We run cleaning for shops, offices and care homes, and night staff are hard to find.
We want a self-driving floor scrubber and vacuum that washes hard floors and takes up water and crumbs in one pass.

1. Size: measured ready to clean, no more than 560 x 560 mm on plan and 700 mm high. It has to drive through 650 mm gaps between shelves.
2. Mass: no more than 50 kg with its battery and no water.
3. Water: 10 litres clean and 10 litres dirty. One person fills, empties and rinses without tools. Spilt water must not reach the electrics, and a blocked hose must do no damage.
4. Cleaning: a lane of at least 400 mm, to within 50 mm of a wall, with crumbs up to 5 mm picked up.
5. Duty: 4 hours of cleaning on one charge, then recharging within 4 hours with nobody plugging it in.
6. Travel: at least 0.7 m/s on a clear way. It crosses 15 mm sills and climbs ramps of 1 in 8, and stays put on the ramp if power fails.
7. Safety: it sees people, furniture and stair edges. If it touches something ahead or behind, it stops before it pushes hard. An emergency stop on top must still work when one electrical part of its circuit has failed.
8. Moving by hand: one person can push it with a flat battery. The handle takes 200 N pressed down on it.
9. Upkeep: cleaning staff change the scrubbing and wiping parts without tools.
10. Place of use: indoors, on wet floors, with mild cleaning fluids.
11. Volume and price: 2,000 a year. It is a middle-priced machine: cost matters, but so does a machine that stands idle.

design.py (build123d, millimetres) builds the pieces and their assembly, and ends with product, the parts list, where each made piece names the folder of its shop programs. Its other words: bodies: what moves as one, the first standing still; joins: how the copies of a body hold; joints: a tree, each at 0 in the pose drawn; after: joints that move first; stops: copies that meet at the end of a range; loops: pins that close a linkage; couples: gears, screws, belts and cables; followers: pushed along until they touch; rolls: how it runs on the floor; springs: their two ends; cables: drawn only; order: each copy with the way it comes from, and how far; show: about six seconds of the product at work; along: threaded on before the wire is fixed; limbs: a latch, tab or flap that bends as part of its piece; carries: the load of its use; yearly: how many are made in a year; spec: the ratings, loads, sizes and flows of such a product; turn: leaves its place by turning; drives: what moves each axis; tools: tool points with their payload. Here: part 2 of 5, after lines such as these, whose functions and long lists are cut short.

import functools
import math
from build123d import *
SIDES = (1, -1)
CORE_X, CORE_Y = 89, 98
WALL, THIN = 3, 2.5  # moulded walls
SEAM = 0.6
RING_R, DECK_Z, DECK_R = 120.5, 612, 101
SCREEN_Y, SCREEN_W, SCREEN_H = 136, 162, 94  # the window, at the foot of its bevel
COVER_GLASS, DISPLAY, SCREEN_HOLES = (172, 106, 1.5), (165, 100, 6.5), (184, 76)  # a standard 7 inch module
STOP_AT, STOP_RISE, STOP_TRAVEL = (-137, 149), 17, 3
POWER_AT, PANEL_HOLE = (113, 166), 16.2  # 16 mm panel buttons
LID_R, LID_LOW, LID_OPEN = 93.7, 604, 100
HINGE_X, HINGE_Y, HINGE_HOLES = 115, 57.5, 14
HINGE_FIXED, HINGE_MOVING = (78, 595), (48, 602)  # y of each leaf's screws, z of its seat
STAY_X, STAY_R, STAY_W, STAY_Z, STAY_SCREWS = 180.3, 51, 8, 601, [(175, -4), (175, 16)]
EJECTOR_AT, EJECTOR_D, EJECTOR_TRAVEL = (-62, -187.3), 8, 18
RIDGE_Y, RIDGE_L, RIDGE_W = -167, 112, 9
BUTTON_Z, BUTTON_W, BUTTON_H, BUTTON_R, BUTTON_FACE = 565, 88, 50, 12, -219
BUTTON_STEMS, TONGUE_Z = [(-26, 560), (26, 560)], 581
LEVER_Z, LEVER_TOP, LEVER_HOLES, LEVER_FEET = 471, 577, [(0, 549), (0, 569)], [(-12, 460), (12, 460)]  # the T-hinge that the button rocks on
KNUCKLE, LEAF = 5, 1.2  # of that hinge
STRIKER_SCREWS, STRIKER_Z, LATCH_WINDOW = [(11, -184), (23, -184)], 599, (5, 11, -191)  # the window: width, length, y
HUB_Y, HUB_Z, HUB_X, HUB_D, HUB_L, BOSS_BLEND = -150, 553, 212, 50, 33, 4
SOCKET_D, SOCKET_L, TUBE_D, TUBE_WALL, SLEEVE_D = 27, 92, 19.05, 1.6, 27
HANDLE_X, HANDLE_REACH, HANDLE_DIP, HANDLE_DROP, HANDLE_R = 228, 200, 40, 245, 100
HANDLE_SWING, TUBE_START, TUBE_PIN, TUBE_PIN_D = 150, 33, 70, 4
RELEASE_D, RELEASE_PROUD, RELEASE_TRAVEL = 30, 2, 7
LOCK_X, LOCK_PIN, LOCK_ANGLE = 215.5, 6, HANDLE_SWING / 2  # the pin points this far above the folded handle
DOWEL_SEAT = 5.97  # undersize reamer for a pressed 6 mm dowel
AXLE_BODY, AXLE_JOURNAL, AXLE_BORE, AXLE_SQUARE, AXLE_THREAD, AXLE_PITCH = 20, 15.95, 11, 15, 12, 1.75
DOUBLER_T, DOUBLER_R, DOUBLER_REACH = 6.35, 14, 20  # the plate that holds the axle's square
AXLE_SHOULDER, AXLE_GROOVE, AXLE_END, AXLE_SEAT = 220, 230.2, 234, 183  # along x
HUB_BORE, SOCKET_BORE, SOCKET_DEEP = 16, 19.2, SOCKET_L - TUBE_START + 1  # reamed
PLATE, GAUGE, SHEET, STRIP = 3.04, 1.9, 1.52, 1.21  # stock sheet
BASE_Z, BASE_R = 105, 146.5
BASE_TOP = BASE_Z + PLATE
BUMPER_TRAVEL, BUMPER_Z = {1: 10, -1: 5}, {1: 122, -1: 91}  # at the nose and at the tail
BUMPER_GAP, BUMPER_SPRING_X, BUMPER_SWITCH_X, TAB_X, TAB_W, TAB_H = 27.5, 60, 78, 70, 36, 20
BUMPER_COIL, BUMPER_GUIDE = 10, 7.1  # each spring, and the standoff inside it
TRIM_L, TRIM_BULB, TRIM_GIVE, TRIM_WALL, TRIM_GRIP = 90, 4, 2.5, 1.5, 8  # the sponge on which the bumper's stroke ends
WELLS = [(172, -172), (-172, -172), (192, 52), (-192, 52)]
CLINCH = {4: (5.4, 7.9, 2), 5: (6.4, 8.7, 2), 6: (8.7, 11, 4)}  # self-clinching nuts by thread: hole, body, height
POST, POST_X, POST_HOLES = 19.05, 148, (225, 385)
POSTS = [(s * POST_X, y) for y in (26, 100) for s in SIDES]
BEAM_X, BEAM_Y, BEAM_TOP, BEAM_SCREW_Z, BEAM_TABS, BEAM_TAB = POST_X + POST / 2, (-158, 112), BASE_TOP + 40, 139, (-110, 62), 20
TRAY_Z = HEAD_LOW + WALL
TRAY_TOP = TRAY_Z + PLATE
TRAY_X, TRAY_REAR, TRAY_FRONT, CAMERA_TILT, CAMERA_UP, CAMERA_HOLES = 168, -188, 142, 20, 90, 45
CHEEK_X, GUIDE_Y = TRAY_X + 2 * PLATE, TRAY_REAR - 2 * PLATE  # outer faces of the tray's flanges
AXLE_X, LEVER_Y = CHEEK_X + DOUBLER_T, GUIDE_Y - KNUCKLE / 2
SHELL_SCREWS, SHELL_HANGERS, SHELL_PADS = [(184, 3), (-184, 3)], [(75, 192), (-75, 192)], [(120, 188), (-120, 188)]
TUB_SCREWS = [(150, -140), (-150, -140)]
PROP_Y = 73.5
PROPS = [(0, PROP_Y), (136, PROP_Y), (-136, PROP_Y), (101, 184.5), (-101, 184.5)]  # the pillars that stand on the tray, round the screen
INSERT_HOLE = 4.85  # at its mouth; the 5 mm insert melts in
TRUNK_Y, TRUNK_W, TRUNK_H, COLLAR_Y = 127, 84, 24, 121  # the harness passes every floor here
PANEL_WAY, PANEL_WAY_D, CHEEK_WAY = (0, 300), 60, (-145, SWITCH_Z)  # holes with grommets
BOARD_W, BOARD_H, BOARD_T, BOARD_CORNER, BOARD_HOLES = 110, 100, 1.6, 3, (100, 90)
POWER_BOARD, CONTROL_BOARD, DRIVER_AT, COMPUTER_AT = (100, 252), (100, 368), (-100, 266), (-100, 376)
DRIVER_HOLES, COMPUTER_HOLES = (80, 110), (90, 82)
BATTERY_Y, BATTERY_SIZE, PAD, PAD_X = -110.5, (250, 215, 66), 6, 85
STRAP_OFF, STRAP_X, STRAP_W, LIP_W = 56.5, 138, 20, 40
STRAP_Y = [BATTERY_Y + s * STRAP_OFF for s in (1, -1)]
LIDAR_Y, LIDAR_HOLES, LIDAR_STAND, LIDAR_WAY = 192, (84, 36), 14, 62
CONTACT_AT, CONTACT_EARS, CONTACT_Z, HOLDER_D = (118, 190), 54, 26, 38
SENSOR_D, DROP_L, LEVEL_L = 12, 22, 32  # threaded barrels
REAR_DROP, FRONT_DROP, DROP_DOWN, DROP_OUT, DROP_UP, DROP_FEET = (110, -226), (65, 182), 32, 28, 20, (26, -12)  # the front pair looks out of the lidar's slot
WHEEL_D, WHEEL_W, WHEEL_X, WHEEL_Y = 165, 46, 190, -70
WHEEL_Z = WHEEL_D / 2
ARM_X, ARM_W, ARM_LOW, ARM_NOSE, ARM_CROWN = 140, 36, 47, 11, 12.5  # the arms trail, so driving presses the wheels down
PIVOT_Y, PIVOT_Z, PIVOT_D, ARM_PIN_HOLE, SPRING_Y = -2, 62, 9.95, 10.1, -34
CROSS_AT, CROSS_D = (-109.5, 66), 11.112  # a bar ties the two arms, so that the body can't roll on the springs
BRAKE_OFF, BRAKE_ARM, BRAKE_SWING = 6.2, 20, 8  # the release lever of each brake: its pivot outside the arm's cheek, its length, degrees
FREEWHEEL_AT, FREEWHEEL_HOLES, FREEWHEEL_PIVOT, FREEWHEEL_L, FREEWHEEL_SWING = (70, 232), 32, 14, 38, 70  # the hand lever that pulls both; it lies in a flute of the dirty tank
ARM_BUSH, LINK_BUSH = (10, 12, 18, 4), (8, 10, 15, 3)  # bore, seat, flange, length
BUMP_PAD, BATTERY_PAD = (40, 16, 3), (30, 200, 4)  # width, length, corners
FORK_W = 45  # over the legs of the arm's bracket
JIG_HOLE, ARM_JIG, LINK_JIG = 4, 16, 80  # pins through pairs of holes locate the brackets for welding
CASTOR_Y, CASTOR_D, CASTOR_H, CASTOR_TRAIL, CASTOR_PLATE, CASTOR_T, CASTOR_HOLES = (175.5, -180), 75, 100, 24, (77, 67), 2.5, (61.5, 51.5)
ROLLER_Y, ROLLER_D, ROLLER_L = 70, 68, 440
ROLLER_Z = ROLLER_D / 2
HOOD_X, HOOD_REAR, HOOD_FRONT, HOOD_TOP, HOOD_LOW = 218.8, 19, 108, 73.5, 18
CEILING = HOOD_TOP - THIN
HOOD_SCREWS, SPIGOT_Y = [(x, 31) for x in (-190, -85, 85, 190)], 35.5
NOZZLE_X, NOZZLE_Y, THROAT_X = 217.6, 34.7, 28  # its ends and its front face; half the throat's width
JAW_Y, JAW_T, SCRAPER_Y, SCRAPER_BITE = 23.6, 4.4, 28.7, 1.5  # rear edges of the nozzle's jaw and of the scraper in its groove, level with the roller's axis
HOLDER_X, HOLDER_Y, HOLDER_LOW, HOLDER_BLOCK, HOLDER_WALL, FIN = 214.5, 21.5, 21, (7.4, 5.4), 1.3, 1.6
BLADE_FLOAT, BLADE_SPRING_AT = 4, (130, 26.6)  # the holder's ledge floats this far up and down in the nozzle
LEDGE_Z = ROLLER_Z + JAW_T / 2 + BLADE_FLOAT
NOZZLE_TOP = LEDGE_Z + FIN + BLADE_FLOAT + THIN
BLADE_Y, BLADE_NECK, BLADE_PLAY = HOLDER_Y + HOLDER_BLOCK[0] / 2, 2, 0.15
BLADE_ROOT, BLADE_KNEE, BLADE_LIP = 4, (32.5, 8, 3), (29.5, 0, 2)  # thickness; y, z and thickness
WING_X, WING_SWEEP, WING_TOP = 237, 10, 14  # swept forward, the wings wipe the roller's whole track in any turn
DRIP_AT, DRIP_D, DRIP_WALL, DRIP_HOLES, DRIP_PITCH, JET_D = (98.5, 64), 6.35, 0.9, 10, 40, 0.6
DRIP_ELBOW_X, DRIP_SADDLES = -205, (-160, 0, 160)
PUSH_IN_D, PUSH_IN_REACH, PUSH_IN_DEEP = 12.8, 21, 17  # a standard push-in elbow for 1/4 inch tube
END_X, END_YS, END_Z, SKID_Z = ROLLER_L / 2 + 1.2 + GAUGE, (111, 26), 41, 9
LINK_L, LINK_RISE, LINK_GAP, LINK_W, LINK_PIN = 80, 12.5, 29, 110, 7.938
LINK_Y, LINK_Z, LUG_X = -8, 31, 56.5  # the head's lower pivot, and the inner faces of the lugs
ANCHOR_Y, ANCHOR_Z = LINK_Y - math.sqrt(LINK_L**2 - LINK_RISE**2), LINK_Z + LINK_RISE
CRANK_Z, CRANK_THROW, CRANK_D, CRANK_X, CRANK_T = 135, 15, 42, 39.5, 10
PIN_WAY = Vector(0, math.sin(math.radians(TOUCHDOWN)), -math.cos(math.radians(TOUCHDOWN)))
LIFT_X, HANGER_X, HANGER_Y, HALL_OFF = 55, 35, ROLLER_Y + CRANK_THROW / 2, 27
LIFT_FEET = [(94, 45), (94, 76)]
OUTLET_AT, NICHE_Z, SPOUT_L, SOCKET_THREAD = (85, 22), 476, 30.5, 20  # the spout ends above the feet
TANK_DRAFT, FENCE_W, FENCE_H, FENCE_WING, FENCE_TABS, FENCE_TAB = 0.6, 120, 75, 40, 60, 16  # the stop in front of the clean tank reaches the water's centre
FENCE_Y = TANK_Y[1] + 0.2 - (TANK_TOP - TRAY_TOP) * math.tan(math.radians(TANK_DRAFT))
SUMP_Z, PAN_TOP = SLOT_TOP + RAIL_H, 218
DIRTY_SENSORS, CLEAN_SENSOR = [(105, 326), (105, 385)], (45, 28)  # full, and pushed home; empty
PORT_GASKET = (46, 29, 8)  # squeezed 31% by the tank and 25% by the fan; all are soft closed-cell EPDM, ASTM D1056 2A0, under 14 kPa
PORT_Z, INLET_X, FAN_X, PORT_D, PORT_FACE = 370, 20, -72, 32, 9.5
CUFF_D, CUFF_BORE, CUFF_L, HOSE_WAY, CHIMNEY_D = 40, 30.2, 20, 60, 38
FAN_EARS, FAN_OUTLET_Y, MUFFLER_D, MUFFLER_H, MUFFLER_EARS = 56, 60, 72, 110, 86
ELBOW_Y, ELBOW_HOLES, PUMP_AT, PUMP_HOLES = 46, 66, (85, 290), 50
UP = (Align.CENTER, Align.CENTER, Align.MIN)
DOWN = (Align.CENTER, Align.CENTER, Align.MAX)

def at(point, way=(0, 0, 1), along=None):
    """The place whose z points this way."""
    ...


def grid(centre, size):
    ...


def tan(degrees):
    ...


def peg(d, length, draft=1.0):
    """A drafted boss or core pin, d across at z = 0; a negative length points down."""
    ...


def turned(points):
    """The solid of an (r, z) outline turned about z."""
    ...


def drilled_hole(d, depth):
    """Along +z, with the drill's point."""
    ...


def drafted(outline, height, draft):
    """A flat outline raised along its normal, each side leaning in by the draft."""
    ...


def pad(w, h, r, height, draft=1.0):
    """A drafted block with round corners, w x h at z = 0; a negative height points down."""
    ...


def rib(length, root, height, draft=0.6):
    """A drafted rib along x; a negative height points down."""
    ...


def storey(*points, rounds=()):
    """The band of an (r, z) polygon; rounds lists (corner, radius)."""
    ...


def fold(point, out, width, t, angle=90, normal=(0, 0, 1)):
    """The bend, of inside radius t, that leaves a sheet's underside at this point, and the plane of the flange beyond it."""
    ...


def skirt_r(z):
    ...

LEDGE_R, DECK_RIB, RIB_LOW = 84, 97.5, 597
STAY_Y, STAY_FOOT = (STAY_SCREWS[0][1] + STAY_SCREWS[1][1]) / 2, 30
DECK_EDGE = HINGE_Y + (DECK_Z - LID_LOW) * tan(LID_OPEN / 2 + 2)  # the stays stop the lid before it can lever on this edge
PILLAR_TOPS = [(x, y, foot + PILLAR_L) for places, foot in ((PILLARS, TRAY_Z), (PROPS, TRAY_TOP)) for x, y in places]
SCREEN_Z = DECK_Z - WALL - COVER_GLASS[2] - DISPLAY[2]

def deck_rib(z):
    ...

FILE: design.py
def make_deck():
    under, bay = DECK_Z - WALL, LID_R + SEAM
    with BuildPart() as deck:
        add(storey((0, under), (DECK_R, under), (DECK_R, DECK_Z), (0, DECK_Z)))
        with Locations((0, DECK_EDGE, DECK_Z)):
            behind = Box(500, 400, 60, align=(Align.CENTER, Align.MAX, Align.CENTER), mode=Mode.PRIVATE)
        add(storey((bay + 0.1, RIB_LOW), (deck_rib(RIB_LOW), RIB_LOW), (deck_rib(under), under), (bay, under)))  # rib for the LED strip
        ledge = storey((LEDGE_R, LID_LOW - WALL), (bay + 1, LID_LOW - WALL), (bay + 1, LID_LOW), (LEDGE_R, LID_LOW))
        add(ledge & Pos(0, HINGE_Y - 8 - DECK_EDGE, 0) * behind)
        add(storey((0, LID_LOW), (bay, LID_LOW), (bay + 0.15, DECK_Z), (0, DECK_Z)) & behind, mode=Mode.SUBTRACT)
        with Locations((12, -CORE_Y - bay + 6.2, LID_LOW)):  # way for the striker
            Box(38, 12, 10, mode=Mode.SUBTRACT)
        with Locations(*[(s * (CORE_X + bay - 6), STAY_Y, LID_LOW) for s in SIDES]):  # ways for the stays
            Box(12, STAY_FOOT + 6, 10, mode=Mode.SUBTRACT)
        with Locations((*EJECTOR_AT, LID_LOW)):  # seat of the plunger that lifts the lid
            add(Pos(0, 0, -1) * peg(EJECTOR_D + 4.6, -11))
            Cylinder(EJECTOR_D / 2 - 0.04, 12, align=DOWN, mode=Mode.SUBTRACT)
            Cylinder(EJECTOR_D / 2 + 0.9, 1, align=DOWN, mode=Mode.SUBTRACT)
        y, z = HINGE_FIXED
        with Locations((0, PROP_Y - 2, under)):  # a rib stiffens the edge between the lid's bay and the screen
            add(rib(2 * (CORE_X + bay + 1), 1.8, z + 0.5 - under))
        for *place, top in PILLAR_TOPS:  # bosses for the inserts
            root = under if place[1] > DECK_EDGE else LID_LOW - WALL
            with Locations((*place, top)):
                add(Pos(0, 0, root + 2 - top) * peg(9.6, top - root - 2))
                add(peg(INSERT_HOLE, root - top, 0.6), mode=Mode.SUBTRACT)
        with Locations(*[(s * HINGE_X + i * HINGE_HOLES / 2, y, under) for s in SIDES for i in SIDES]):
            add(peg(6.4, z - under))
            add(Pos(0, 0, z - under) * peg(2.4, under - z, 0.6), mode=Mode.SUBTRACT)
        with Locations((0, SCREEN_Y, under)):  # the screen's bevelled window
            add(pad(SCREEN_W, SCREEN_H, 1, WALL, -45), mode=Mode.SUBTRACT)
        with Locations(*[(x, y, SCREEN_Z) for x, y in grid((0, SCREEN_Y), SCREEN_HOLES)]):
            add(peg(6, under - SCREEN_Z, -1))
            add(peg(2.4, under + 1.2 - SCREEN_Z, 0.6), mode=Mode.SUBTRACT)
        with Locations((*STOP_AT, DECK_Z), (*POWER_AT, DECK_Z)):
            Hole(PANEL_HOLE / 2, WALL)
    return deck.part


def lid_body(inset=0.0, low=LID_LOW):
    """The lid's front edge is rounded about its hinge."""
    top, radius = DECK_Z - inset, DECK_Z - LID_LOW - inset
    with BuildPart() as body:
        with BuildSketch(Plane.YZ):
            with Locations((HINGE_Y, LID_LOW)):
                Circle(radius)
            Polygon((-300, low - 5), (HINGE_Y + radius - 0.1, low - 5), (HINGE_Y + radius - 0.1, LID_LOW), (HINGE_Y, LID_LOW), (HINGE_Y, top), (-300, top), align=None)
        extrude(amount=300, both=True)
        add(storey((0, low), (LID_R - inset, low), (LID_R - inset - 0.2, DECK_Z + 1), (0, DECK_Z + 1)), mode=Mode.INTERSECT)
    return body.part


def hinge_way(side):
    return Pos(side * HINGE_X, HINGE_Y + 6, LID_LOW - 1) * rib(28, 10, 4.8, 1)


def make_lid():
    under = DECK_Z - WALL
    with BuildPart() as lid:
        add(lid_body())
        add(lid_body(WALL, LID_LOW - 2), mode=Mode.SUBTRACT)
        for inset, mode in ((0, Mode.ADD), (THIN, Mode.SUBTRACT)):  # finger ridge, cored from below
            with Locations((0, RIDGE_Y, DECK_Z - inset - 1)):
                add(pad(RIDGE_L - inset, RIDGE_W - inset, 3, 3.2, 25), mode=mode)
        with Locations(*[(0, y, under) for y in (-130, -90, -15, 25)]):
            add(rib(320, 1.8, -4))
        with Locations(Location((EJECTOR_AT[0], EJECTOR_AT[1] + 0.5, under), (0, 0, 90))):  # the plunger pushes on this rib
            add(rib(9, 2.4, LID_LOW - under))
        y, z = HINGE_MOVING
        bosses = [(s * HINGE_X + i * HINGE_HOLES / 2, y, z) for s in SIDES for i in SIDES] + [(x, y, STRIKER_Z) for x, y in STRIKER_SCREWS]
        bosses += [(s * x, y, STAY_Z) for s in SIDES for x, y in STAY_SCREWS]
        for x, y, z in bosses:
            with Locations((x, y, z)):
                add(peg(6, under - z, -1))
                add(peg(2.4, under + 1 - z, 0.6), mode=Mode.SUBTRACT)
        add([hinge_way(s) for s in SIDES], mode=Mode.SUBTRACT)
    return lid.part


def make_striker():
    y, z = STRIKER_SCREWS[0][1], STRIKER_Z - SHEET
    with BuildPart() as striker:
        with BuildSketch(Plane.XY.offset(z)):
            with Locations((1.5 * SHEET, y - 0.5)):
                Rectangle(26, 11, align=(Align.MIN, Align.CENTER))
            with Locations(*STRIKER_SCREWS):
                Circle(1.6, mode=Mode.SUBTRACT)
        extrude(amount=SHEET)
        add(fold((1.5 * SHEET, y - 0.5, z), (-1, 0, 0), 11, SHEET, -90)[0])
        with BuildSketch(Plane.YZ):
            barb, ramp = TONGUE_Z - 0.2, 14
            nose = y + 1 - (ramp - 0.6) * tan(15)
            Polygon((y - 6, z - SHEET), (y - 6, barb), (nose - 1.6, barb - ramp), (nose, barb - ramp), (y + 1, barb - 0.6), (y + 1, barb), (y - 2, barb), (y - 2, barb + 6), (y + 5, barb + 8), (y + 5, z - SHEET), align=None)
        extrude(amount=SHEET / 2, both=True)
    return striker.part


@functools.cache
def make_right_stay():
    """A quadrant about the lid's hinge. When the lid is open, its toe has come up under the deck's rib."""
    t, low, heel = SHEET, STAY_Z - SHEET, RIB_LOW + SHEET
    shut = Pos(0, HINGE_Y, LID_LOW) * Rot(LID_OPEN, 0, 0) * Pos(0, -HINGE_Y, -LID_LOW)
    outer, inner = [HINGE_Y - math.sqrt((STAY_R + s * STAY_W / 2) ** 2 - (LID_LOW - heel) ** 2) for s in SIDES]
    with BuildPart(mode=Mode.PRIVATE) as quadrant:  # as it stands when open
        with BuildSketch(Plane.YZ.offset(STAY_X)):
            with Locations((HINGE_Y, LID_LOW)):
                Circle(STAY_R + STAY_W / 2)
                Circle(STAY_R - STAY_W / 2, mode=Mode.SUBTRACT)
            with Locations((HINGE_Y - 10, heel)):
                Rectangle(100, 100, align=(Align.MAX, Align.MIN), mode=Mode.INTERSECT)
        extrude(amount=t)
        bend, toe = fold((STAY_X, (outer + inner) / 2, heel), (0, 0, -1), inner - outer, t, normal=(1, 0, 0))
        add(bend)
        with BuildSketch(toe):
            Rectangle(inner - outer, 5, align=(Align.CENTER, Align.MIN))
        extrude(amount=t)
    with BuildPart() as stay:
        with BuildSketch(Plane.XY.offset(low)):
            with Locations((STAY_X - t, STAY_Y)):
                Rectangle(7.5, STAY_FOOT, align=(Align.MAX, Align.CENTER))
            with Locations(*STAY_SCREWS):
                Circle(1.6, mode=Mode.SUBTRACT)
        extrude(amount=t)
        add(fold((STAY_X - t, STAY_Y, low), (1, 0, 0), STAY_FOOT, t, -90)[0])
        with BuildSketch(Plane.YZ.offset(STAY_X)):
            rear, front = STAY_Y - STAY_FOOT / 2, STAY_Y + STAY_FOOT / 2
            Polygon((rear, low - t), (rear, low - 6), (STAY_Y + 2, low - 22), (front, low - 22), (front, low - t), align=None)
        extrude(amount=t)
        add(shut * quadrant.part)
    return stay.part


def make_left_stay():
    with BuildPart() as stay:
        add(mirror(make_right_stay(), Plane.YZ, mode=Mode.PRIVATE))
    return stay.part


def make_lid_button():
    """Along z from its face inward; y is up. It rocks on the strap of a hinge far below it, so it can't cock. Its tongue holds the lid's striker."""
    deep, tongue = GUIDE_Y - BUTTON_FACE, TONGUE_Z - BUTTON_Z
    with BuildPart() as button:
        add(pad(BUTTON_W - 0.4, BUTTON_H - 0.4, BUTTON_R - 0.2, deep - KNUCKLE, -1))
        fillet(button.faces().sort_by(Axis.Z)[0].edges(), 3)
        with Locations((0, 0, THIN)):
            add(pad(BUTTON_W - 5.4, BUTTON_H - 5.4, BUTTON_R - 2.7, deep, -1), mode=Mode.SUBTRACT)
        for places, end in ((BUTTON_STEMS, deep + PLATE), (LEVER_HOLES, deep - KNUCKLE)):  # stems for the springs, bosses for the strap
            with Locations(*[(x, z - BUTTON_Z, THIN) for x, z in places]):
                add(peg(7.4, end - THIN, 0.6))
                add(Pos(0, 0, end - THIN) * peg(2.9, THIN - end, 0.6), mode=Mode.SUBTRACT)
        with Locations((0, tongue + 1.5, THIN)):
            add(rib(18, 3.3, 34))
        with Locations((0, tongue + 1.5, LATCH_WINDOW[2] - BUTTON_FACE)):
            Box(LATCH_WINDOW[0], 5, LATCH_WINDOW[1], mode=Mode.SUBTRACT)
    return button.part


# ================================================================ Handle
def make_hub(drilled=True):
    """Along z, outward; the socket points along x. The lock pin stands in one of the two notches of its inner ring, and the lugs beside them end the swing."""
    mid, well, ring, floor, notch, lug = HANDLE_X - HUB_X, RELEASE_D / 2 + 0.5, 19, 15, LOCK_PIN + 0.4, 6
    sleeve, journal = (AXLE_SHOULDER - HUB_X, AXLE_GROOVE - 0.2 - HUB_X), HUB_BORE / 2
    with BuildPart() as hub:
        add(turned([(0, 0), (HUB_D / 2 - 0.2, 0), (HUB_D / 2, mid), (HUB_D / 2 - 0.2, HUB_L), (0, HUB_L)]))
        fillet(hub.faces().sort_by(Axis.Z)[-1].edges(), 4)
        with Locations(at((0, 0, mid), (1, 0, 0), (0, 1, 0))):
            Cylinder(SOCKET_D / 2, SOCKET_L, align=UP)
        fillet(hub.faces().sort_by(Axis.X)[-1].edges(), 2)
        add(turned([(ring, 0), (HUB_D / 2 - 2, 0), (HUB_D / 2 - 2.6, HUB_L - 4), (ring + 0.6, HUB_L - 4)]), mode=Mode.SUBTRACT)
        add(turned([(0, 0), (well, 0), (well - 0.4, floor - WALL), (journal + 3.2, floor - WALL), (journal + 3, sleeve[0]), (journal - 0.35, sleeve[0]), (journal - 0.7, sleeve[1]),
                    (journal + 3, sleeve[1]), (journal + 3.2, floor), (well - 0.3, floor), (well + 0.15, HUB_L), (0, HUB_L)]), mode=Mode.SUBTRACT)
        for s in SIDES:
            with Locations(Rot(0, 0, s * LOCK_ANGLE)):
                add(Pos(ring - 2, 0, 0) * rib(7, notch, 7, 1.5), mode=Mode.SUBTRACT)
                sector = Pos(16, s * (notch / 2 + 5), 0) * rib(20, 10, -lug, 0.8)
                add(sector & turned([(well, 0), (ring, 0), (ring - 0.2, -lug), (well + 0.2, -lug)]))
        with Locations(at((SOCKET_L, 0, mid), (-1, 0, 0), (0, 1, 0))):
            add(peg(TUBE_D - 0.4, SOCKET_L - HUB_D / 2 - 1, 0.72), mode=Mode.SUBTRACT)
            if drilled:
                add(drilled_hole(SOCKET_BORE, SOCKET_DEEP), mode=Mode.SUBTRACT)
        if drilled:
            Hole(journal)
            add(turned([(0, sleeve[0]), (journal + 0.6, sleeve[0]), (0, sleeve[0] + journal + 0.6)]), mode=Mode.SUBTRACT)  # lead-ins
            add(at((SOCKET_L, 0, mid), (-1, 0, 0)) * turned([(0, 0), (SOCKET_BORE / 2 + 1, 0), (0, SOCKET_BORE / 2 + 1)]), mode=Mode.SUBTRACT)
            with Locations((TUBE_PIN, 0, mid)):
                Cylinder(TUBE_PIN_D / 2, HUB_L, mode=Mode.SUBTRACT)
    return hub.part


def make_release_button():
    """Along z, outward, from the hub's inner face."""
    face = HUB_L + RELEASE_PROUD
    with BuildPart() as button:
        with Locations((0, 0, face)):
            add(peg(RELEASE_D - 0.3, -11, -0.8))
        fillet(button.faces().sort_by(Axis.Z)[-1].edges(), 2)
        with Locations((0, 0, face - THIN)):
            add(peg(RELEASE_D - 4, -11, -0.8), mode=Mode.SUBTRACT)
            add(peg(10, THIN - 11))
            Cylinder(2.96, 6, align=DOWN, mode=Mode.SUBTRACT)
            add(Pos(0, 0, -6) * peg(5.92, -3, -8), mode=Mode.SUBTRACT)
    return button.part


PLUNGER_X = LOCK_X - 9  # its inner end
PLUNGER_OUTLINE = [(4.95, 0), (5.45, 0.5), (5.45, 25.5), (4.95, 26), (3, 26), (3, 37.5), (2.5, 38)]


def make_release_plunger():
    with BuildPart() as plunger:
        add(turned([(0, 0), *PLUNGER_OUTLINE, (0, PLUNGER_OUTLINE[-1][1])]))
        with Locations(at((0, 0, LOCK_X - PLUNGER_X), (1, 0, 0))):
            Cylinder(DOWEL_SEAT / 2, 20, mode=Mode.SUBTRACT)
    return plunger.part


def axle_outline():
    """(r, z) of the handle's axle from its threaded end outward; z = 0 is the shoulder that seats on the doubler."""
    body, journal, thread, square = AXLE_BODY / 2, AXLE_JOURNAL / 2, AXLE_THREAD / 2, 0.2 - DOUBLER_T
    shoulder, groove, end = (x - AXLE_X for x in (AXLE_SHOULDER, AXLE_GROOVE, AXLE_END))
    return [(thread - 1, -18), (thread, -17), (thread, square), (body, square), (body, shoulder), (journal, shoulder), (journal, groove),
            (7.6, groove), (7.6, groove + 1.1), (journal, groove + 1.1), (journal, end - 0.5), (journal - 0.5, end)]


def make_handle_axle():
    outline = axle_outline()
    end = outline[-1][1]
    with BuildPart() as axle:
        add(turned([(0, outline[0][1]), *outline, (0, end)]))
        with Locations((0, 0, end)):
            Cylinder(AXLE_BORE / 2, AXLE_END - AXLE_SEAT, align=DOWN, mode=Mode.SUBTRACT)
        with PolarLocations(AXLE_SQUARE / 2 + 2, 4):
            Box(4, AXLE_BODY, DOUBLER_T, align=DOWN, mode=Mode.SUBTRACT)
        with BuildSketch(Plane.YZ):  # the lock pin slides in this slot
            with Locations((0, LOCK_X - RELEASE_TRAVEL / 2 - AXLE_X)):
                SlotCenterToCenter(RELEASE_TRAVEL, LOCK_PIN + 0.1, rotation=90)
        extrude(amount=AXLE_BODY, both=True, mode=Mode.SUBTRACT)
    return axle.part


def make_axle_doubler():
    """It is welded on the tray's cheek; the axle's square bears the handle's torque in it."""
    with BuildPart() as doubler:
        with BuildSketch():
            with Locations((DOUBLER_REACH / 2, 0)):
                SlotCenterToCenter(DOUBLER_REACH, 2 * DOUBLER_R)
            RectangleRounded(AXLE_SQUARE + 0.15, AXLE_SQUARE + 0.15, 0.8, rotation=LOCK_ANGLE, mode=Mode.SUBTRACT)
        extrude(amount=DOUBLER_T)
    return doubler.part


def handle_path(start):
    """The handle's centre line from so far along its right arm; the hubs' axis is the x axis."""
    dip = math.radians(HANDLE_DIP)
    corners = [(HANDLE_X, start, 0), (HANDLE_X, HANDLE_REACH, 0), (HANDLE_X, HANDLE_REACH + HANDLE_DROP * math.cos(dip), -HANDLE_DROP * math.sin(dip))]
    with BuildLine() as line:
        FilletPolyline(*corners, *[(-x, y, z) for x, y, z in corners[::-1]], radius=HANDLE_R)
    return line.wire()


def make_handle_tube():
    with BuildPart() as tube:
        with BuildSketch(Plane((HANDLE_X, TUBE_START, 0), z_dir=(0, 1, 0))):
            Circle(TUBE_D / 2)
            Circle(TUBE_D / 2 - TUBE_WALL, mode=Mode.SUBTRACT)
        sweep(path=handle_path(TUBE_START))
        chamfer([max(end.edges(), key=lambda e: e.length) for end in tube.faces().filter_by(GeomType.PLANE)], 0.7)
        with Locations(*[at((s * HANDLE_X, TUBE_PIN, 0), (1, 0, 0)) for s in SIDES]):
            Cylinder(TUBE_PIN_D / 2, SOCKET_D, mode=Mode.SUBTRACT)
    return tube.part


def make_handle_sleeve():
    dip = math.radians(HANDLE_DIP)
    start, corner = [Vector(HANDLE_X, HANDLE_REACH + d * math.cos(dip), -d * math.sin(dip)) for d in (105, HANDLE_DROP)]
    with BuildLine() as line:
        FilletPolyline(start, corner, *[(-p.X, p.Y, p.Z) for p in (corner, start)], radius=HANDLE_R)
    with BuildPart() as sleeve:
        with BuildSketch(Plane(start, z_dir=corner - start)):
            Circle(SLEEVE_D / 2)
            Circle(TUBE_D / 2 + 0.02, mode=Mode.SUBTRACT)
        sweep(path=line.wire())
    return sleeve.part


# ================================================================ Chassis and frame
HOLDER_BOLTS = [(s * CONTACT_AT[0] + i * CONTACT_EARS / 2, CONTACT_AT[1]) for s in SIDES for i in SIDES]
STRAP_BOLTS = [(s * STRAP_X, y) for y in STRAP_Y for s in SIDES]
CASTOR_BOLTS = [p for y in CASTOR_Y for p in grid((0, y), CASTOR_HOLES)]
AXLE_LEAD, BRAKE_LEAD, TAIL_LEAD, HEAD_LEAD = (88, 8), (108, 8), (135, -196), (-228, 86)  # where cables pass the base plate
GROMMETS, GROMMET_HOLE = [(s * x, y) for x, y in (AXLE_LEAD, CONTACT_AT, BRAKE_LEAD, TAIL_LEAD) for s in SIDES], 14
PLATE_END = {way: CORE_Y + skirt_r(BASE_TOP + TRIM_WALL) - WALL - BUMPER_TRAVEL[way] - TRIM_BULB for way in SIDES}  # from the middle to nose and tail
TAB_Y = {way: CORE_Y + skirt_r(BUMPER_Z[way] + 4) - WALL - BUMPER_GAP for way in SIDES}  # and to the outer faces of the tabs there
TABS = [(way, side) for way in SIDES for side in SIDES]


def make_base_plate():
    """Its ends stop the bumper; four tabs carry the bumper's springs and switches, upward at the nose and downward at the tail."""
    nose, rear = PLATE_END[1], -PLATE_END[-1]
    jig = [(x + i * pitch / 2, y) for x, y, pitch in ((ARM_X, PIVOT_Y, ARM_JIG), (-ARM_X, PIVOT_Y, ARM_JIG), (0, ANCHOR_Y, LINK_JIG)) for i in SIDES]
    with BuildPart() as plate:
        with BuildSketch():
            with Locations((0, (rear + nose) / 2)):
                RectangleRounded(2 * (CORE_X + BASE_R), nose - rear, BASE_R)
            with Locations(*[(s * WHEEL_X, WHEEL_Y) for s in SIDES]):
                RectangleRounded(WHEEL_W + 6, WHEEL_D + 8, 6, mode=Mode.SUBTRACT)
            with Locations((HANGER_X + 1, HANGER_Y)):
                RectangleRounded(10, 48, 3, mode=Mode.SUBTRACT)
            with Locations((HEAD_LEAD[0] - 6, HEAD_LEAD[1])):
                RectangleRounded(36, 64, 6, mode=Mode.SUBTRACT)
            with Locations((DRIP_ELBOW_X - 6, DRIP_AT[0])):
                RectangleRounded(40, 28, 6, mode=Mode.SUBTRACT)
            with Locations(*[(s * (BEAM_X + PLATE / 2), y) for s in SIDES for y in BEAM_TABS]):
                Rectangle(PLATE + 0.2, BEAM_TAB + 0.2, mode=Mode.SUBTRACT)
            with Locations(*[Location((s * TAB_X, way * (TAB_Y[way] - 3 * PLATE)), 90 - 90 * way) for way, s in TABS]):
                Rectangle(TAB_W + 7, 40, align=(Align.CENTER, Align.MIN), mode=Mode.SUBTRACT)
                Rectangle(TAB_W, PLATE, align=(Align.CENTER, Align.MIN))
            round_holes = {HOSE_WAY: [(0, SPIGOT_Y)], CHIMNEY_D + 4.5: [(FAN_X, FAN_OUTLET_Y)], GROMMET_HOLE: GROMMETS, SENSOR_D + 0.4: [(s * REAR_DROP[0], REAR_DROP[1]) for s in SIDES],
                           6.6: POSTS, JIG_HOLE: jig, 4.2: grid((0, LIDAR_Y), LIDAR_HOLES), CLINCH[4][0]: LIFT_FEET + HOLDER_BOLTS, CLINCH[5][0]: WELLS + STRAP_BOLTS,
                           CLINCH[6][0]: CASTOR_BOLTS + [(s * ARM_X, SPRING_Y) for s in SIDES]}
            for d, places in round_holes.items():
                with Locations(*places):
                    Circle(d / 2, mode=Mode.SUBTRACT)
        extrude(amount=PLATE)
        for way, s in TABS:
            add(fold((s * TAB_X, way * (TAB_Y[way] - 2 * PLATE), 0), (0, way, 0), TAB_W, PLATE, 90 * way)[0])
            with BuildSketch(Plane.XZ.offset(-way * TAB_Y[way])):
                with Locations((s * TAB_X, PLATE / 2 + way * (1.5 * PLATE + TAB_H / 2))):
                    Rectangle(TAB_W, TAB_H)
                for d, x in ((BUMPER_GUIDE, BUMPER_SPRING_X), (8.4, BUMPER_SWITCH_X)):
                    with Locations((s * x, BUMPER_Z[way] - BASE_Z)):
                        Circle(d / 2, mode=Mode.SUBTRACT)
            extrude(amount=way * PLATE)
    return plate.part


def make_side_beam():
    """Drawn flat in (y, z). It stands in slots of the base plate, and ties the feet of two posts to it."""
    rear, front = BEAM_Y
    with BuildPart() as beam:
        with BuildSketch() as outline:
            Polygon((rear, BASE_TOP), (front, BASE_TOP), (front, BEAM_TOP), (rear + 50, BEAM_TOP), (rear, BASE_TOP + 12), align=None)
            fillet([v for v in outline.vertices() if v.Y > BASE_TOP + 1], 5)
            with Locations(*[(y, BASE_TOP) for y in BEAM_TABS]):
                Rectangle(BEAM_TAB, PLATE - 0.3, align=(Align.CENTER, Align.MAX))
            with Locations(*[(y, BEAM_SCREW_Z) for _, y in POSTS[::2]]):
                Circle(2.75, mode=Mode.SUBTRACT)
        extrude(amount=PLATE)
    return beam.part


def hanger(width, length, t, pins, pin_d, radius, jig):
    """A channel that is spot-welded under the base plate, its top at z = 0; each leg takes the pins at these depths."""
    inner, low = width / 2 - t, min(pins)
    with BuildPart() as channel:
        Box(width - 4 * t, length, t, align=DOWN)
        with GridLocations(jig, 0, 2, 1):
            Hole(JIG_HOLE / 2)
        add([fold((s * (inner - t), 0, -t), (s, 0, 0), length, t, -90)[0] for s in SIDES])
        with BuildSketch(Plane.YZ.offset(inner), Plane.YZ.offset(-inner - t)) as leg:
            Polygon((-length / 2, -2 * t), (-length / 2, low - radius), (length / 2, low - radius), (length / 2, -2 * t), align=None)
            fillet(leg.vertices().group_by(Axis.Y)[0], radius - 1)
            with Locations(*[(0, z) for z in pins]):
                Circle(pin_d / 2, mode=Mode.SUBTRACT)
        extrude(amount=t)
    return channel.part


def make_arm_bracket():
    return hanger(FORK_W, 26, PLATE, [PIVOT_Z - BASE_Z], ARM_PIN_HOLE, 13, ARM_JIG)


def make_link_bracket():
    return hanger(2 * (LUG_X + GAUGE), 24, GAUGE, [ANCHOR_Z + k * LINK_GAP - BASE_Z for k in (0, 1)], 8.2, 11, LINK_JIG)


def make_wheel_arm():
    """A channel that trails; the origin lies under its pivot. The motor's flatted shaft, its brake's cable and the cross bar pass both cheeks."""
    inner, rise = ARM_W / 2 - PLATE, PIVOT_Z - ARM_LOW
    axle, cross = [(y - PIVOT_Y, z - ARM_LOW) for y, z in ((WHEEL_Y, WHEEL_Z), CROSS_AT)]
    rear = cross[0] - ARM_NOSE
    with BuildPart() as arm:
        with BuildSketch():
            with Locations((0, (rear + ARM_NOSE) / 2)):
                Rectangle(ARM_W - 4 * PLATE, ARM_NOSE - rear)
            with Locations((0, SPRING_Y - PIVOT_Y - 1.4)):  # for the spring's guide screw
                SlotOverall(15.4, 8.6, rotation=90, mode=Mode.SUBTRACT)
        extrude(amount=PLATE)
        add([fold((s * (inner - PLATE), (rear + ARM_NOSE) / 2, 0), (s, 0, 0), ARM_NOSE - rear, PLATE)[0] for s in SIDES])
        with BuildSketch(Plane.YZ.offset(inner), Plane.YZ.offset(-inner - PLATE)) as cheek:
            Polygon((rear, 2 * PLATE), (ARM_NOSE, 2 * PLATE), (ARM_NOSE, rise + ARM_NOSE), (axle[0], axle[1] + 6), (rear, cross[1] + ARM_NOSE), align=None)
            fillet([v for v in cheek.vertices() if 2 * PLATE + 1 < v.Y < axle[1]], ARM_NOSE - 1)
            with Locations(axle):
                Circle(ARM_CROWN)
                keyed = Circle(6.1, mode=Mode.PRIVATE) & Rectangle(14, 10.2, mode=Mode.PRIVATE)
            add(keyed, mode=Mode.SUBTRACT)
            for d, place in ((ARM_BUSH[1], (0, rise)), (CROSS_D + 0.2, cross), (6.6, (axle[0], axle[1] - BRAKE_ARM))):
                with Locations(place):
                    Circle(d / 2, mode=Mode.SUBTRACT)
        extrude(amount=PLATE)
    return arm.part


CROSS_L = 2 * ARM_X + ARM_W + 6


def make_cross_bar():
    with BuildPart() as bar:
        Cylinder(CROSS_D / 2, CROSS_L)
    return bar.part


SPACER_D, SPACER_L = 15.875, ARM_W - 2 * PLATE


def make_axle_spacer():
    return sleeve(SPACER_D, SPACER_D - 2 * TUBE_WALL, SPACER_L)


def pin_outline(d, grip, groove_d, groove_w):
    """(r, z) of a pin with a clip groove each side of its grip."""
    r, end = d / 2, grip / 2 + groove_w + 2
    half = [(r, grip / 2), (groove_d / 2, grip / 2), (groove_d / 2, grip / 2 + groove_w), (r, grip / 2 + groove_w), (r, end - 0.5), (r - 0.5, end)]
    return [(r, -z) for r, z in half[::-1]] + half


ARM_PIN = (PIVOT_D, FORK_W + 0.3, 8, 1.05)
HEAD_PIN = (LINK_PIN, 2 * (LUG_X + GAUGE) + 0.3, 6, 0.75)


def grooved_pin(sizes):
    outline = pin_outline(*sizes)
    with BuildPart() as pin:
        add(turned([(0, outline[0][1]), *outline, (0, outline[-1][1])]))
    return pin.part


def make_arm_pin():
    return grooved_pin(ARM_PIN)


def make_link_pin():
    return grooved_pin(HEAD_PIN)


def make_bump_pad():
    with BuildPart() as rubber:
        with BuildSketch():
            RectangleRounded(*BUMP_PAD)
        extrude(amount=3)
    return rubber.part


POST_L, POST_TAP = TRAY_Z - BASE_TOP, 18

def make_post():
    with BuildPart() as post:
        Box(POST, POST, POST_L, align=UP)
        with Locations(at((0, 0, 0), (0, 0, 1)), at((0, 0, POST_L), (0, 0, -1))):
            Cylinder(3, POST_TAP, align=UP, mode=Mode.SUBTRACT)
            add(drilled_hole(5, POST_TAP + 2.5), mode=Mode.SUBTRACT)
        with Locations(*[at((0, 0, z - BASE_TOP), (0, 1, 0)) for z in POST_HOLES]):
            Cylinder(2.5, POST, mode=Mode.SUBTRACT)
        with Locations(at((0, 0, BEAM_SCREW_Z - BASE_TOP), (1, 0, 0))):
            Cylinder(2.5, POST, mode=Mode.SUBTRACT)
    return post.part


def camera_plane():
    """The tray's front flange, which leans forward so that the camera looks down; its normal points back."""
    return fold((0, TRAY_FRONT, TRAY_Z), (0, 1, 0), 60, PLATE, 90 - CAMERA_TILT)[1]


def make_tray():
    rear, front = -163, BEAM_Y[1]  # the side flanges reach past the front posts
    with BuildPart() as tray:
        with BuildSketch(Plane.XY.offset(TRAY_Z)):
            half = [(45, TRAY_REAR), (125, TRAY_REAR + 4), (134, rear), (TRAY_X, rear), (TRAY_X, front), (TRAY_X - 4, front + 1),
                    (140, 150), (112, 192), (88, 200), (62, 200), (36, 165), (36, TRAY_FRONT - 3), (31, TRAY_FRONT - 3), (30, TRAY_FRONT)]
            Polygon(*half, *[(-x, y) for x, y in half[::-1]], align=None)
            for d, places in {6.6: POSTS, 4.5: PROPS, CLINCH[4][0]: TUB_SCREWS + SHELL_HANGERS, SOCKET_THREAD + 0.5: [OUTLET_AT], SENSOR_D + 0.4: [CLEAN_SENSOR]}.items():
                with Locations(*places):
                    Circle(d / 2, mode=Mode.SUBTRACT)
            with Locations((0, COLLAR_Y)):
                RectangleRounded(TRUNK_W, TRUNK_H, 6, mode=Mode.SUBTRACT)
            with Locations(*[(s * FENCE_TABS / 2, FENCE_Y + PLATE / 2) for s in SIDES]):
                Rectangle(FENCE_TAB + 0.2, PLATE + 0.2, mode=Mode.SUBTRACT)
        extrude(amount=PLATE)
        add([fold((s * TRAY_X, (rear + front) / 2, TRAY_Z), (s, 0, 0), front - rear, PLATE)[0] for s in SIDES])
        foot = TRAY_TOP + PLATE
        with BuildSketch(Plane.YZ.offset(CHEEK_X - PLATE), Plane.YZ.offset(-CHEEK_X)):  # cheeks for the handle's axles
            Polygon((rear, foot), (front, foot), (front, foot + 25), (HUB_Y + 40, HUB_Z + 20), (HUB_Y - 18, HUB_Z + 20), (HUB_Y - 18, HUB_Z - 20), (rear, foot + 20), align=None)
            with Locations((HUB_Y, HUB_Z)):
                Circle(AXLE_THREAD / 2 + 0.2, mode=Mode.SUBTRACT)
            with Locations(CHEEK_WAY):  # for the main switch's cable
                Circle(GROMMET_HOLE / 2, mode=Mode.SUBTRACT)
        extrude(amount=PLATE)
        add(fold((0, TRAY_REAR, TRAY_Z), (0, -1, 0), 90, PLATE)[0])
        with BuildSketch(Plane.XZ.offset(-GUIDE_Y - PLATE)):  # it carries the lid's button
            Polygon((-45, foot), (45, foot), (45, TONGUE_Z - 3), (-45, TONGUE_Z - 3), align=None)
            for d, places in {7.8: BUTTON_STEMS + LEVER_HOLES, CLINCH[4][0]: LEVER_FEET}.items():
                with Locations(*places):
                    Circle(d / 2, mode=Mode.SUBTRACT)
        extrude(amount=PLATE)
        add(fold((0, TRAY_FRONT, TRAY_Z), (0, 1, 0), 60, PLATE, 90 - CAMERA_TILT)[0])
        with BuildSketch(camera_plane()):
            Rectangle(60, CAMERA_UP + 12, align=(Align.CENTER, Align.MIN))
            with Locations(*[(s * CAMERA_HOLES / 2, CAMERA_UP) for s in SIDES]):
                Circle(1.7, mode=Mode.SUBTRACT)
        extrude(amount=PLATE)
    return tray.part


def make_tank_stop():
    """Drawn with its back flat and y up. It stands in slots of the tray, leans with the clean tank's wall, and takes the tank's thrust in a stop; its lip leads the tank in."""
    t, relief, shoulder = PLATE, 4, FENCE_H - 8
    back = FENCE_W / 2 - 2 * t
    with BuildPart() as fence:
        with BuildSketch():
            Rectangle(2 * back, FENCE_H, align=(Align.CENTER, Align.MIN))
            with GridLocations(FENCE_TABS, 0, 2, 1):
                Rectangle(FENCE_TAB, t - 0.3, align=(Align.CENTER, Align.MAX))
        extrude(amount=t)
        add([fold((s * back, (relief + shoulder) / 2, 0), (s, 0, 0), shoulder - relief, t)[0] for s in SIDES])
        with BuildSketch(Plane.YZ.offset(back + t), Plane.YZ.offset(-back - 2 * t)):  # wings
            Polygon((2 * t * tan(TANK_DRAFT), 2 * t), (shoulder, 2 * t), (shoulder, 20), (12, FENCE_WING), (FENCE_WING * tan(TANK_DRAFT), FENCE_WING), align=None)
        extrude(amount=t)
        bend, lip = fold((0, FENCE_H, 0), (0, 1, 0), 2 * back, t, 30)
        add(bend)
        with BuildSketch(lip) as lead_in:
            Rectangle(2 * back, 18, align=(Align.CENTER, Align.MIN))
            fillet(lead_in.vertices().group_by(Axis.Y)[-1], 6)
        extrude(amount=t)
    return fence.part


FAN_HOLES = [(FAN_X + FAN_EARS * math.cos(math.radians(a)), PORT_Z + FAN_EARS * math.sin(math.radians(a))) for a in (30, 150, 270)]
ELBOW_BOLTS = [(INLET_X + s * ELBOW_HOLES / 2, PORT_Z) for s in SIDES]
PUMP_BOLTS = [(PUMP_AT[0] + s * PUMP_HOLES / 2, PUMP_AT[1]) for s in SIDES]
FREEWHEEL_BOLTS = [(FREEWHEEL_AT[0] + s * FREEWHEEL_HOLES / 2, FREEWHEEL_AT[1]) for s in SIDES]
PANEL_STUDS = grid(POWER_BOARD, BOARD_HOLES) + grid(CONTROL_BOARD, BOARD_HOLES) + grid(DRIVER_AT, DRIVER_HOLES) + grid(COMPUTER_AT, COMPUTER_HOLES)


def wall_sheet(half_width, low, high, holes, lever_slots=()):
    """An upright sheet, drawn flat: its y is the height above the floor."""
    with BuildPart() as sheet:
        with BuildSketch():
            with Locations((0, (low + high) / 2)):
                RectangleRounded(2 * half_width, high - low, 6)
            for d, places in holes.items():
                with Locations(*places):
                    Circle(d / 2, mode=Mode.SUBTRACT)
            for place in lever_slots:
                with Locations(place):
                    RectangleRounded(16, 52, 2, mode=Mode.SUBTRACT)
        extrude(amount=SHEET)
    return sheet.part


def make_bulkhead():
    posts = [(x, z) for x, _ in POSTS[:2] for z in POST_HOLES]
    return wall_sheet(180, SUMP_Z + 1, 408, {5.5: posts, 4.5: FAN_HOLES + ELBOW_BOLTS + PUMP_BOLTS + FREEWHEEL_BOLTS, 28: [(INLET_X, PORT_Z), (FAN_X, PORT_Z)], SENSOR_D + 0.4: DIRTY_SENSORS}, [FREEWHEEL_AT])


def make_board_panel():
    posts = [(x, z) for x, _ in POSTS[2:] for z in POST_HOLES]
    return wall_sheet(160, 196, 424, {5.5: posts, 4.2: PANEL_STUDS, PANEL_WAY_D: [PANEL_WAY], 20: grid((FAN_X, PORT_Z), (26, 26))})  # the last let cooling air to the blower's motor


def make_port_gasket():
    return sleeve(*PORT_GASKET)


def make_battery_pad():
    with BuildPart() as rubber:
        with BuildSketch():
            RectangleRounded(*BATTERY_PAD)
        extrude(amount=PAD)
    return rubber.part


def make_battery_strap():
    """A hat section; the lip toward +y goes down over the battery's end."""
    t, wall, top = STRIP, BATTERY_SIZE[0] / 2 + 1.3, PAD + BATTERY_SIZE[2]
    end, foot = BATTERY_SIZE[1] / 2 - STRAP_OFF + 1.3, STRAP_X + 7
    with BuildPart() as strap:
        with Locations((0, 0, top)):
            Box(2 * (wall - t), STRAP_W, t, align=UP)
            Box(LIP_W, end - t, t, align=(Align.CENTER, Align.MIN, Align.MIN))
        add(fold((0, end - t, top), (0, 1, 0), LIP_W, t, -90)[0])
        with Locations((0, end + t / 2, top - t)):
            Box(LIP_W, t, 12, align=DOWN)
        for s in SIDES:
            add(fold((s * (wall - t), 0, top), (s, 0, 0), STRAP_W, t, -90)[0])
            with Locations((s * (wall + t / 2), 0, 2 * t)):
                Box(t, STRAP_W, top - 3 * t, align=UP)
            add(fold((s * (wall + 2 * t), 0, 0), (-s, 0, 0), STRAP_W, t)[0])
            with Locations((s * (wall + 2 * t + foot) / 2, 0, 0)):
                Box(foot - wall - 2 * t, STRAP_W, t, align=UP)
            with Locations((s * STRAP_X, 0, 0)):
                Cylinder(2.75, 10, mode=Mode.SUBTRACT)
    return strap.part


def make_contact_holder():
    deep = BASE_Z - CONTACT_Z
    with BuildPart() as holder:
        with BuildSketch():
            SlotOverall(CONTACT_EARS + 14, 20)
            with GridLocations(CONTACT_EARS, 0, 2, 1):
                Circle(2.25, mode=Mode.SUBTRACT)
        extrude(amount=-WALL)
        add(peg(HOLDER_D, -deep, 1.5))
        add(peg(HOLDER_D - 2 * THIN, WALL - deep, 1.5), mode=Mode.SUBTRACT)
        Cylinder(3.2, deep, align=DOWN, mode=Mode.SUBTRACT)
    return holder.part


CONTACT_STUD = 21
CONTACT_OUTLINE = [(11, -3), (12.5, -1.5), (12.5, 0), (2.3, 0), (2.3, 2), (3, 2), (3, CONTACT_STUD - 0.7), (2.3, CONTACT_STUD)]


def make_charge_contact():
    """Its first nut holds it in the plastic. The lead's lug is jammed between that nut and a second one, with a spring washer, so the current passes through metal alone."""
    with BuildPart() as contact:
        add(turned([(0, -3), *CONTACT_OUTLINE, (0, CONTACT_STUD)]))
    return contact.part


FUSE_AT = (22, -18)  # the main fuse's holder has a peg


def circuit_board(*pegs):
    with BuildPart() as board:
        with BuildSketch():
            RectangleRounded(BOARD_W, BOARD_H, BOARD_CORNER)
            with GridLocations(*BOARD_HOLES, 2, 2):
                Circle(1.6, mode=Mode.SUBTRACT)
            for peg_at in pegs:
                with Locations(peg_at):
                    Circle(1.2, mode=Mode.SUBTRACT)
        extrude(amount=BOARD_T)
    return board.part


def make_power_board():
    return circuit_board(FUSE_AT)


def make_control_board():
    return circuit_board()


# ================================================================ Cleaning head and lift
def hood_section():
    """Across the hood, in (y, z): a trough."""
    with BuildSketch() as section:
        for inset, mode in ((0, Mode.ADD), (THIN, Mode.SUBTRACT)):
            rear, front, top = HOOD_REAR + inset, HOOD_FRONT - inset, HOOD_TOP - inset
            with BuildSketch(mode=mode) as wall:
                Polygon((rear - 0.6, HOOD_LOW), (front + 0.6, HOOD_LOW), (front, top), (rear, top), align=None)
                fillet(wall.vertices().group_by(Axis.Y)[-1], 4 - inset)
    return section.sketch


def hood_ends():
    """The planes that end the hood, their normals inward: each end leans for its draft."""
    return [Plane((s * HOOD_X, 0, HOOD_LOW), z_dir=(-s, 0, -0.01)) for s in SIDES]


def make_hood():
    with BuildPart() as hood:
        extrude(Plane.YZ * hood_section(), amount=HOOD_X, both=True)
        for end in hood_ends():
            split(bisect_by=end)
        with Locations((0, SPIGOT_Y, HOOD_TOP)):  # for a hose of 32 mm bore
            add(Pos(0, 0, -THIN) * peg(PORT_D, 24 + THIN, 0.6))
            add(Pos(0, 0, -2 * THIN) * peg(PORT_D - 2 * THIN, 24 + 2 * THIN, 0.6), mode=Mode.SUBTRACT)
        with Locations(*[(x, y, HOOD_TOP) for x, y in HOOD_SCREWS]):
            add(peg(7.5, -12))
            add(peg(2.9, -9, 0.6), mode=Mode.SUBTRACT)
        with Locations(*[(s * BLADE_SPRING_AT[0], BLADE_SPRING_AT[1], CEILING) for s in SIDES]):  # guides of the blade's springs
            add(peg(4.4, -16))
        with Locations(*[Location((x, DRIP_AT[0] + 1, CEILING + 0.5), (0, 0, 90)) for x in DRIP_SADDLES]):  # the drip bar is glued in these saddles
            add(rib(13, 1.6, DRIP_AT[1] - CEILING - 3))
        with BuildSketch(Plane.YZ):
            seat = DRIP_D / 2 + 0.05
            with Locations(DRIP_AT):
                Circle(seat)
                Polygon((seat, 0), (-seat, 0), (-seat - 0.4, -4), (seat + 0.4, -4), align=None)
        extrude(amount=DRIP_SADDLES[-1] + 5, both=True, mode=Mode.SUBTRACT)
        with Locations((DRIP_ELBOW_X, DRIP_AT[0], HOOD_TOP)):
            Hole(PUSH_IN_D / 2 + 0.2, 2 * THIN)
    return hood.part


def hood_wall():
    """The inner face of the hood's rear wall; its normal points forward."""
    return Plane((0, HOOD_REAR + THIN - 0.6, HOOD_LOW), (-1, 0, 0), (0, CEILING - HOOD_LOW, -0.6))


def nozzle_room(inset=0.0):
    """The beam along the roller with the throat at its middle, which rises to the spigot; or, so far inside it, the throat alone."""
    low, ceiling, front, rear = ROLLER_Z - JAW_T / 2 - inset, CEILING + inset, SPIGOT_Y + PORT_D / 2 - inset, HOOD_REAR - 5
    throat, neck = THROAT_X + THIN - inset, 17.5 - inset
    foot = [(throat, low)] if inset else [(NOZZLE_X, low), (NOZZLE_X, NOZZLE_TOP), (throat, NOZZLE_TOP)]
    with BuildPart() as room:
        with BuildSketch(Plane.XZ.offset(-rear), mode=Mode.PRIVATE) as outline:
            half = [*foot, (throat, NOZZLE_TOP + 2 - inset / 2), (neck, 64 - inset / 2), (neck, 80)]
            Polygon(*half, *[(-x, z) for x, z in half[::-1]], align=None)
        add(drafted(outline.sketch, -40, 0.6))
        with BuildSketch(Plane.YZ):
            slope = [(NOZZLE_Y - inset, NOZZLE_TOP + 0.4 * inset), (front, 67.5 + 0.4 * inset)]
            Polygon((rear, 0), (NOZZLE_Y - inset, 0), *slope, (front, ceiling), (HOOD_REAR + 4.5, ceiling), (rear, ceiling - 9 + 5 * inset), align=None)
        extrude(amount=ROLLER_L, both=True, mode=Mode.INTERSECT)
    return room.part


def scraper_groove():
    """It opens forward; under the throat the lower lip is left out."""
    with BuildPart() as groove:
        with BuildSketch(Plane.YZ):
            with Locations((SCRAPER_Y, ROLLER_Z)):
                Polygon((0, -STRIP / 2), (8, -STRIP / 2 - 0.08), (8, STRIP / 2 + 0.08), (0, STRIP / 2), align=None)
        extrude(amount=ROLLER_L / 2, both=True)
        with Locations((0, NOZZLE_Y - THIN, ROLLER_Z)):
            Box(2 * THROAT_X, 2 * THIN, JAW_T, align=(Align.CENTER, Align.MIN, Align.MAX))
    return groove.part


def make_nozzle():
    """Its jaw holds the scraper and roofs the suction channel; the blade holder's ledge floats in the two pockets above the jaw."""
    inner, outer = THROAT_X + THIN, HOLDER_X + 0.6
    with BuildPart() as nozzle:
        add(nozzle_room())
        add([nozzle_room(THIN), scraper_groove()], mode=Mode.SUBTRACT)
        for s in SIDES:
            pocket = at((s * (inner + outer) / 2, NOZZLE_Y - THIN, LEDGE_Z + FIN / 2), NY, PX) * pad(outer - inner, FIN + 2 * BLADE_FLOAT, 0.5, 15, -0.6)
            add([pocket, (Pos(0, 0, -JAW_T - 2) * pocket).split(Plane.XZ.offset(-JAW_Y))], mode=Mode.SUBTRACT)  # the holder's fin passes behind the jaw
        with Locations(*[at((s * BLADE_SPRING_AT[0], BLADE_SPRING_AT[1] + 4.5, NOZZLE_TOP), NY, PX) for s in SIDES]):  # the springs pass the roof
            add(pad(9, 8, 0.5, 15, -0.6), mode=Mode.SUBTRACT)
        split(bisect_by=hood_wall())
    return nozzle.part


def make_scraper():
    """Its rear edge lies on y = 0, and is cut back under the throat."""
    with BuildPart() as scraper:
        with BuildSketch():
            Rectangle(ROLLER_L, ROLLER_Y - ROLLER_D / 2 + SCRAPER_BITE - SCRAPER_Y, align=(Align.CENTER, Align.MIN))
            RectangleRounded(2 * THROAT_X, 2 * (NOZZLE_Y - THIN - SCRAPER_Y), 2, mode=Mode.SUBTRACT)
        extrude(amount=STRIP)
    return scraper.part


def tee(play=0.0):
    """In (y, z), from the rear up, over and down: the slot of the holder, or the squeegee's head with this play in it."""
    w, h = HOLDER_BLOCK
    neck, head = BLADE_NECK / 2 + BLADE_PLAY - play, w / 2 - HOLDER_WALL - play
    half = [(neck, -play), (neck, HOLDER_WALL + play), (head, HOLDER_WALL + play), (head, h - HOLDER_WALL - play)]
    return [(BLADE_Y - y, HOLDER_LOW + z) for y, z in half] + [(BLADE_Y + y, HOLDER_LOW + z) for y, z in half[::-1]]


def holder_section():
    """In (y, z): a block with a T-slot, a fin that slides on the hood's rear wall, and the ledge."""
    front, top, tip = HOLDER_Y + HOLDER_BLOCK[0], HOLDER_LOW + HOLDER_BLOCK[1], NOZZLE_Y - THIN - 0.3
    with BuildSketch() as section:
        Polygon((HOLDER_Y, HOLDER_LOW), *tee(), (front, HOLDER_LOW), (front, top), (HOLDER_Y + FIN, top), (HOLDER_Y + FIN, LEDGE_Z), (tip, LEDGE_Z), (tip, LEDGE_Z + FIN), (HOLDER_Y, LEDGE_Z + FIN), align=None)
        fillet(section.vertices(), 0.4)
    return section.sketch


HOLDER_NOTCH = (2 * (THROAT_X + THIN + 1), HOLDER_LOW + HOLDER_BLOCK[1] + 0.5)  # round the throat: its width, and the z of its floor


def make_blade_holder():
    with BuildPart() as holder:
        extrude(Plane.YZ * holder_section(), amount=HOLDER_X, both=True)
        with Locations((0, BLADE_Y, HOLDER_NOTCH[1])):
            Box(HOLDER_NOTCH[0], 20, 20, align=UP, mode=Mode.SUBTRACT)
    return holder.part


BLADE_X = END_X - 0.5
BLADE_STATIONS = [(BLADE_Y, HOLDER_LOW - BLADE_PLAY, BLADE_ROOT), BLADE_KNEE, BLADE_LIP]


def wing_way(side):
    return Vector(side * (WING_X - BLADE_X), WING_SWEEP, 0)


def make_squeegee():
    """The end plates keep it in the holder's slot. With the idle cap off it is drawn out through the right hatch, without a tool."""
    with BuildSketch() as section:
        Polygon(*tee(BLADE_PLAY), *[(y + t / 2, z) for y, z, t in BLADE_STATIONS], *[(y - t / 2, z) for y, z, t in BLADE_STATIONS[::-1]], align=None)
    with BuildPart() as blade:
        extrude(Plane.YZ * section.sketch, amount=BLADE_X, both=True)
        for s in SIDES:
            with BuildSketch(Plane.YZ.offset(s * BLADE_X)):
                add(section.sketch)
                Rectangle(100, 2 * WING_TOP, mode=Mode.INTERSECT)
            extrude(amount=wing_way(s).length, dir=wing_way(s).normalized())
    return blade.part


DRIP_X = (DRIP_ELBOW_X + PUSH_IN_REACH - PUSH_IN_DEEP, 192)
DRIP_WAY = (0, ROLLER_Y - DRIP_AT[0], ROLLER_Z - DRIP_AT[1])


def drip_holes():
    return [(k - (DRIP_HOLES - 1) / 2) * DRIP_PITCH for k in range(DRIP_HOLES)]


def make_drip_bar():
    with BuildPart() as bar:
        with BuildSketch(Plane.YZ.offset(DRIP_X[0])):
            Circle(DRIP_D / 2)
            Circle(DRIP_D / 2 - DRIP_WALL, mode=Mode.SUBTRACT)
        extrude(amount=DRIP_X[1] - DRIP_X[0])
        with Locations(*[at((x, 0, 0), DRIP_WAY) for x in drip_holes()]):
            Cylinder(JET_D / 2, 5, align=UP, mode=Mode.SUBTRACT)
    return bar.part


def make_head_carrier():
    t, z = GAUGE, HOOD_TOP
    end, lug, tongue, tab = END_X - 2 * t, LUG_X - t, LINK_Y - 11, 16
    lintel, hanger_w, window = CRANK_Z + CRANK_THROW * PIN_WAY.Z + 3, 38, (27, 38)
    with BuildPart() as carrier:
        with BuildSketch(Plane.XY.offset(z)):
            rear, front = END_YS[1] - tab / 2, END_YS[0] + tab / 2
            half = [(lug, tongue), (lug, rear - 6), (lug - 2, rear - 5), (lug - 2, rear), (end, rear), (end, rear + tab), (end - 3, rear + tab + 1), (end - 3, front - tab - 1),
                    (end, front - tab), (end, front), (end - 30, front), (end - 45, HOOD_FRONT)]
            Polygon(*half, *[(-x, y) for x, y in half[::-1]], align=None)
            with Locations((0, SPIGOT_Y)):
                Circle(PORT_D / 2 + 1, mode=Mode.SUBTRACT)
            with Locations(*HOOD_SCREWS):
                Circle(2.1, mode=Mode.SUBTRACT)
            with Locations((DRIP_ELBOW_X, DRIP_AT[0])):
                Circle(PUSH_IN_D / 2 + 0.6, mode=Mode.SUBTRACT)
            with Locations((HANGER_X - t, HANGER_Y)):  # the hanger is lanced from the top
                Rectangle(68, hanger_w + 5, align=(Align.MIN, Align.CENTER), mode=Mode.SUBTRACT)
        extrude(amount=t)
        add(fold((HANGER_X - t, HANGER_Y, z), (1, 0, 0), hanger_w, t)[0])
        with BuildSketch(Plane.YZ.offset(HANGER_X)):  # the crank pin lifts by this window's top; lowered, the head floats, and can ride up its whole lift over an obstacle
            with Locations((HANGER_Y, z + 2 * t)):
                Rectangle(hanger_w, lintel + 7 - z - 2 * t, align=(Align.CENTER, Align.MIN))
            with Locations((HANGER_Y, lintel)):
                RectangleRounded(*window, 2, align=(Align.CENTER, Align.MAX), mode=Mode.SUBTRACT)
        extrude(amount=t)
        for s in SIDES:
            add([fold((s * end, y, z), (s, 0, 0), tab, t, -90)[0] for y in END_YS])
            with BuildSketch(Plane.YZ.offset(s * (END_X - t / 2))):
                with Locations(*[(y, z - t) for y in END_YS]):
                    Rectangle(tab, z - t - END_Z + tab / 2, align=(Align.CENTER, Align.MAX))
                with Locations(*[(y, END_Z) for y in END_YS]):
                    Circle(CLINCH[4][0] / 2, mode=Mode.SUBTRACT)
            extrude(amount=t / 2, both=True)
            add(fold((s * lug, (tongue + rear - 6) / 2, z), (s, 0, 0), rear - 6 - tongue, t, -90)[0])
            with BuildSketch(Plane.YZ.offset(s * (LUG_X + t / 2))):
                Polygon((tongue, z - t), (tongue, LINK_Z - 10), (LINK_Y + 10, LINK_Z - 10), (rear - 6, z - 12), (rear - 6, z - t), align=None)
                with Locations((LINK_Y, LINK_Z), (LINK_Y, LINK_Z + LINK_GAP)):
                    Circle(4.1, mode=Mode.SUBTRACT)
            extrude(amount=t / 2, both=True)
    return carrier.part


def make_head_link():
    """A yoke; its pivots lie on the x axis and LINK_L further along y."""
    t, inner, top, web = GAUGE, LINK_W / 2 - GAUGE, 16, 36
    with BuildPart() as link:
        with Locations((0, LINK_L / 2, top)):
            Box(LINK_W - 4 * t, web, t, align=DOWN)
        add([fold((s * (inner - t), LINK_L / 2, top - t), (s, 0, 0), web, t, -90)[0] for s in SIDES])
        with BuildSketch(Plane.YZ.offset(inner), Plane.YZ.offset(-inner - t)):
            with Locations((LINK_L / 2, 0)):
                SlotCenterToCenter(LINK_L, 18)
                Rectangle(web, top - 2 * t, align=(Align.CENTER, Align.MIN))
            with Locations((0, 0), (LINK_L, 0)):
                Circle(LINK_BUSH[1] / 2, mode=Mode.SUBTRACT)
        extrude(amount=t)
    return link.part
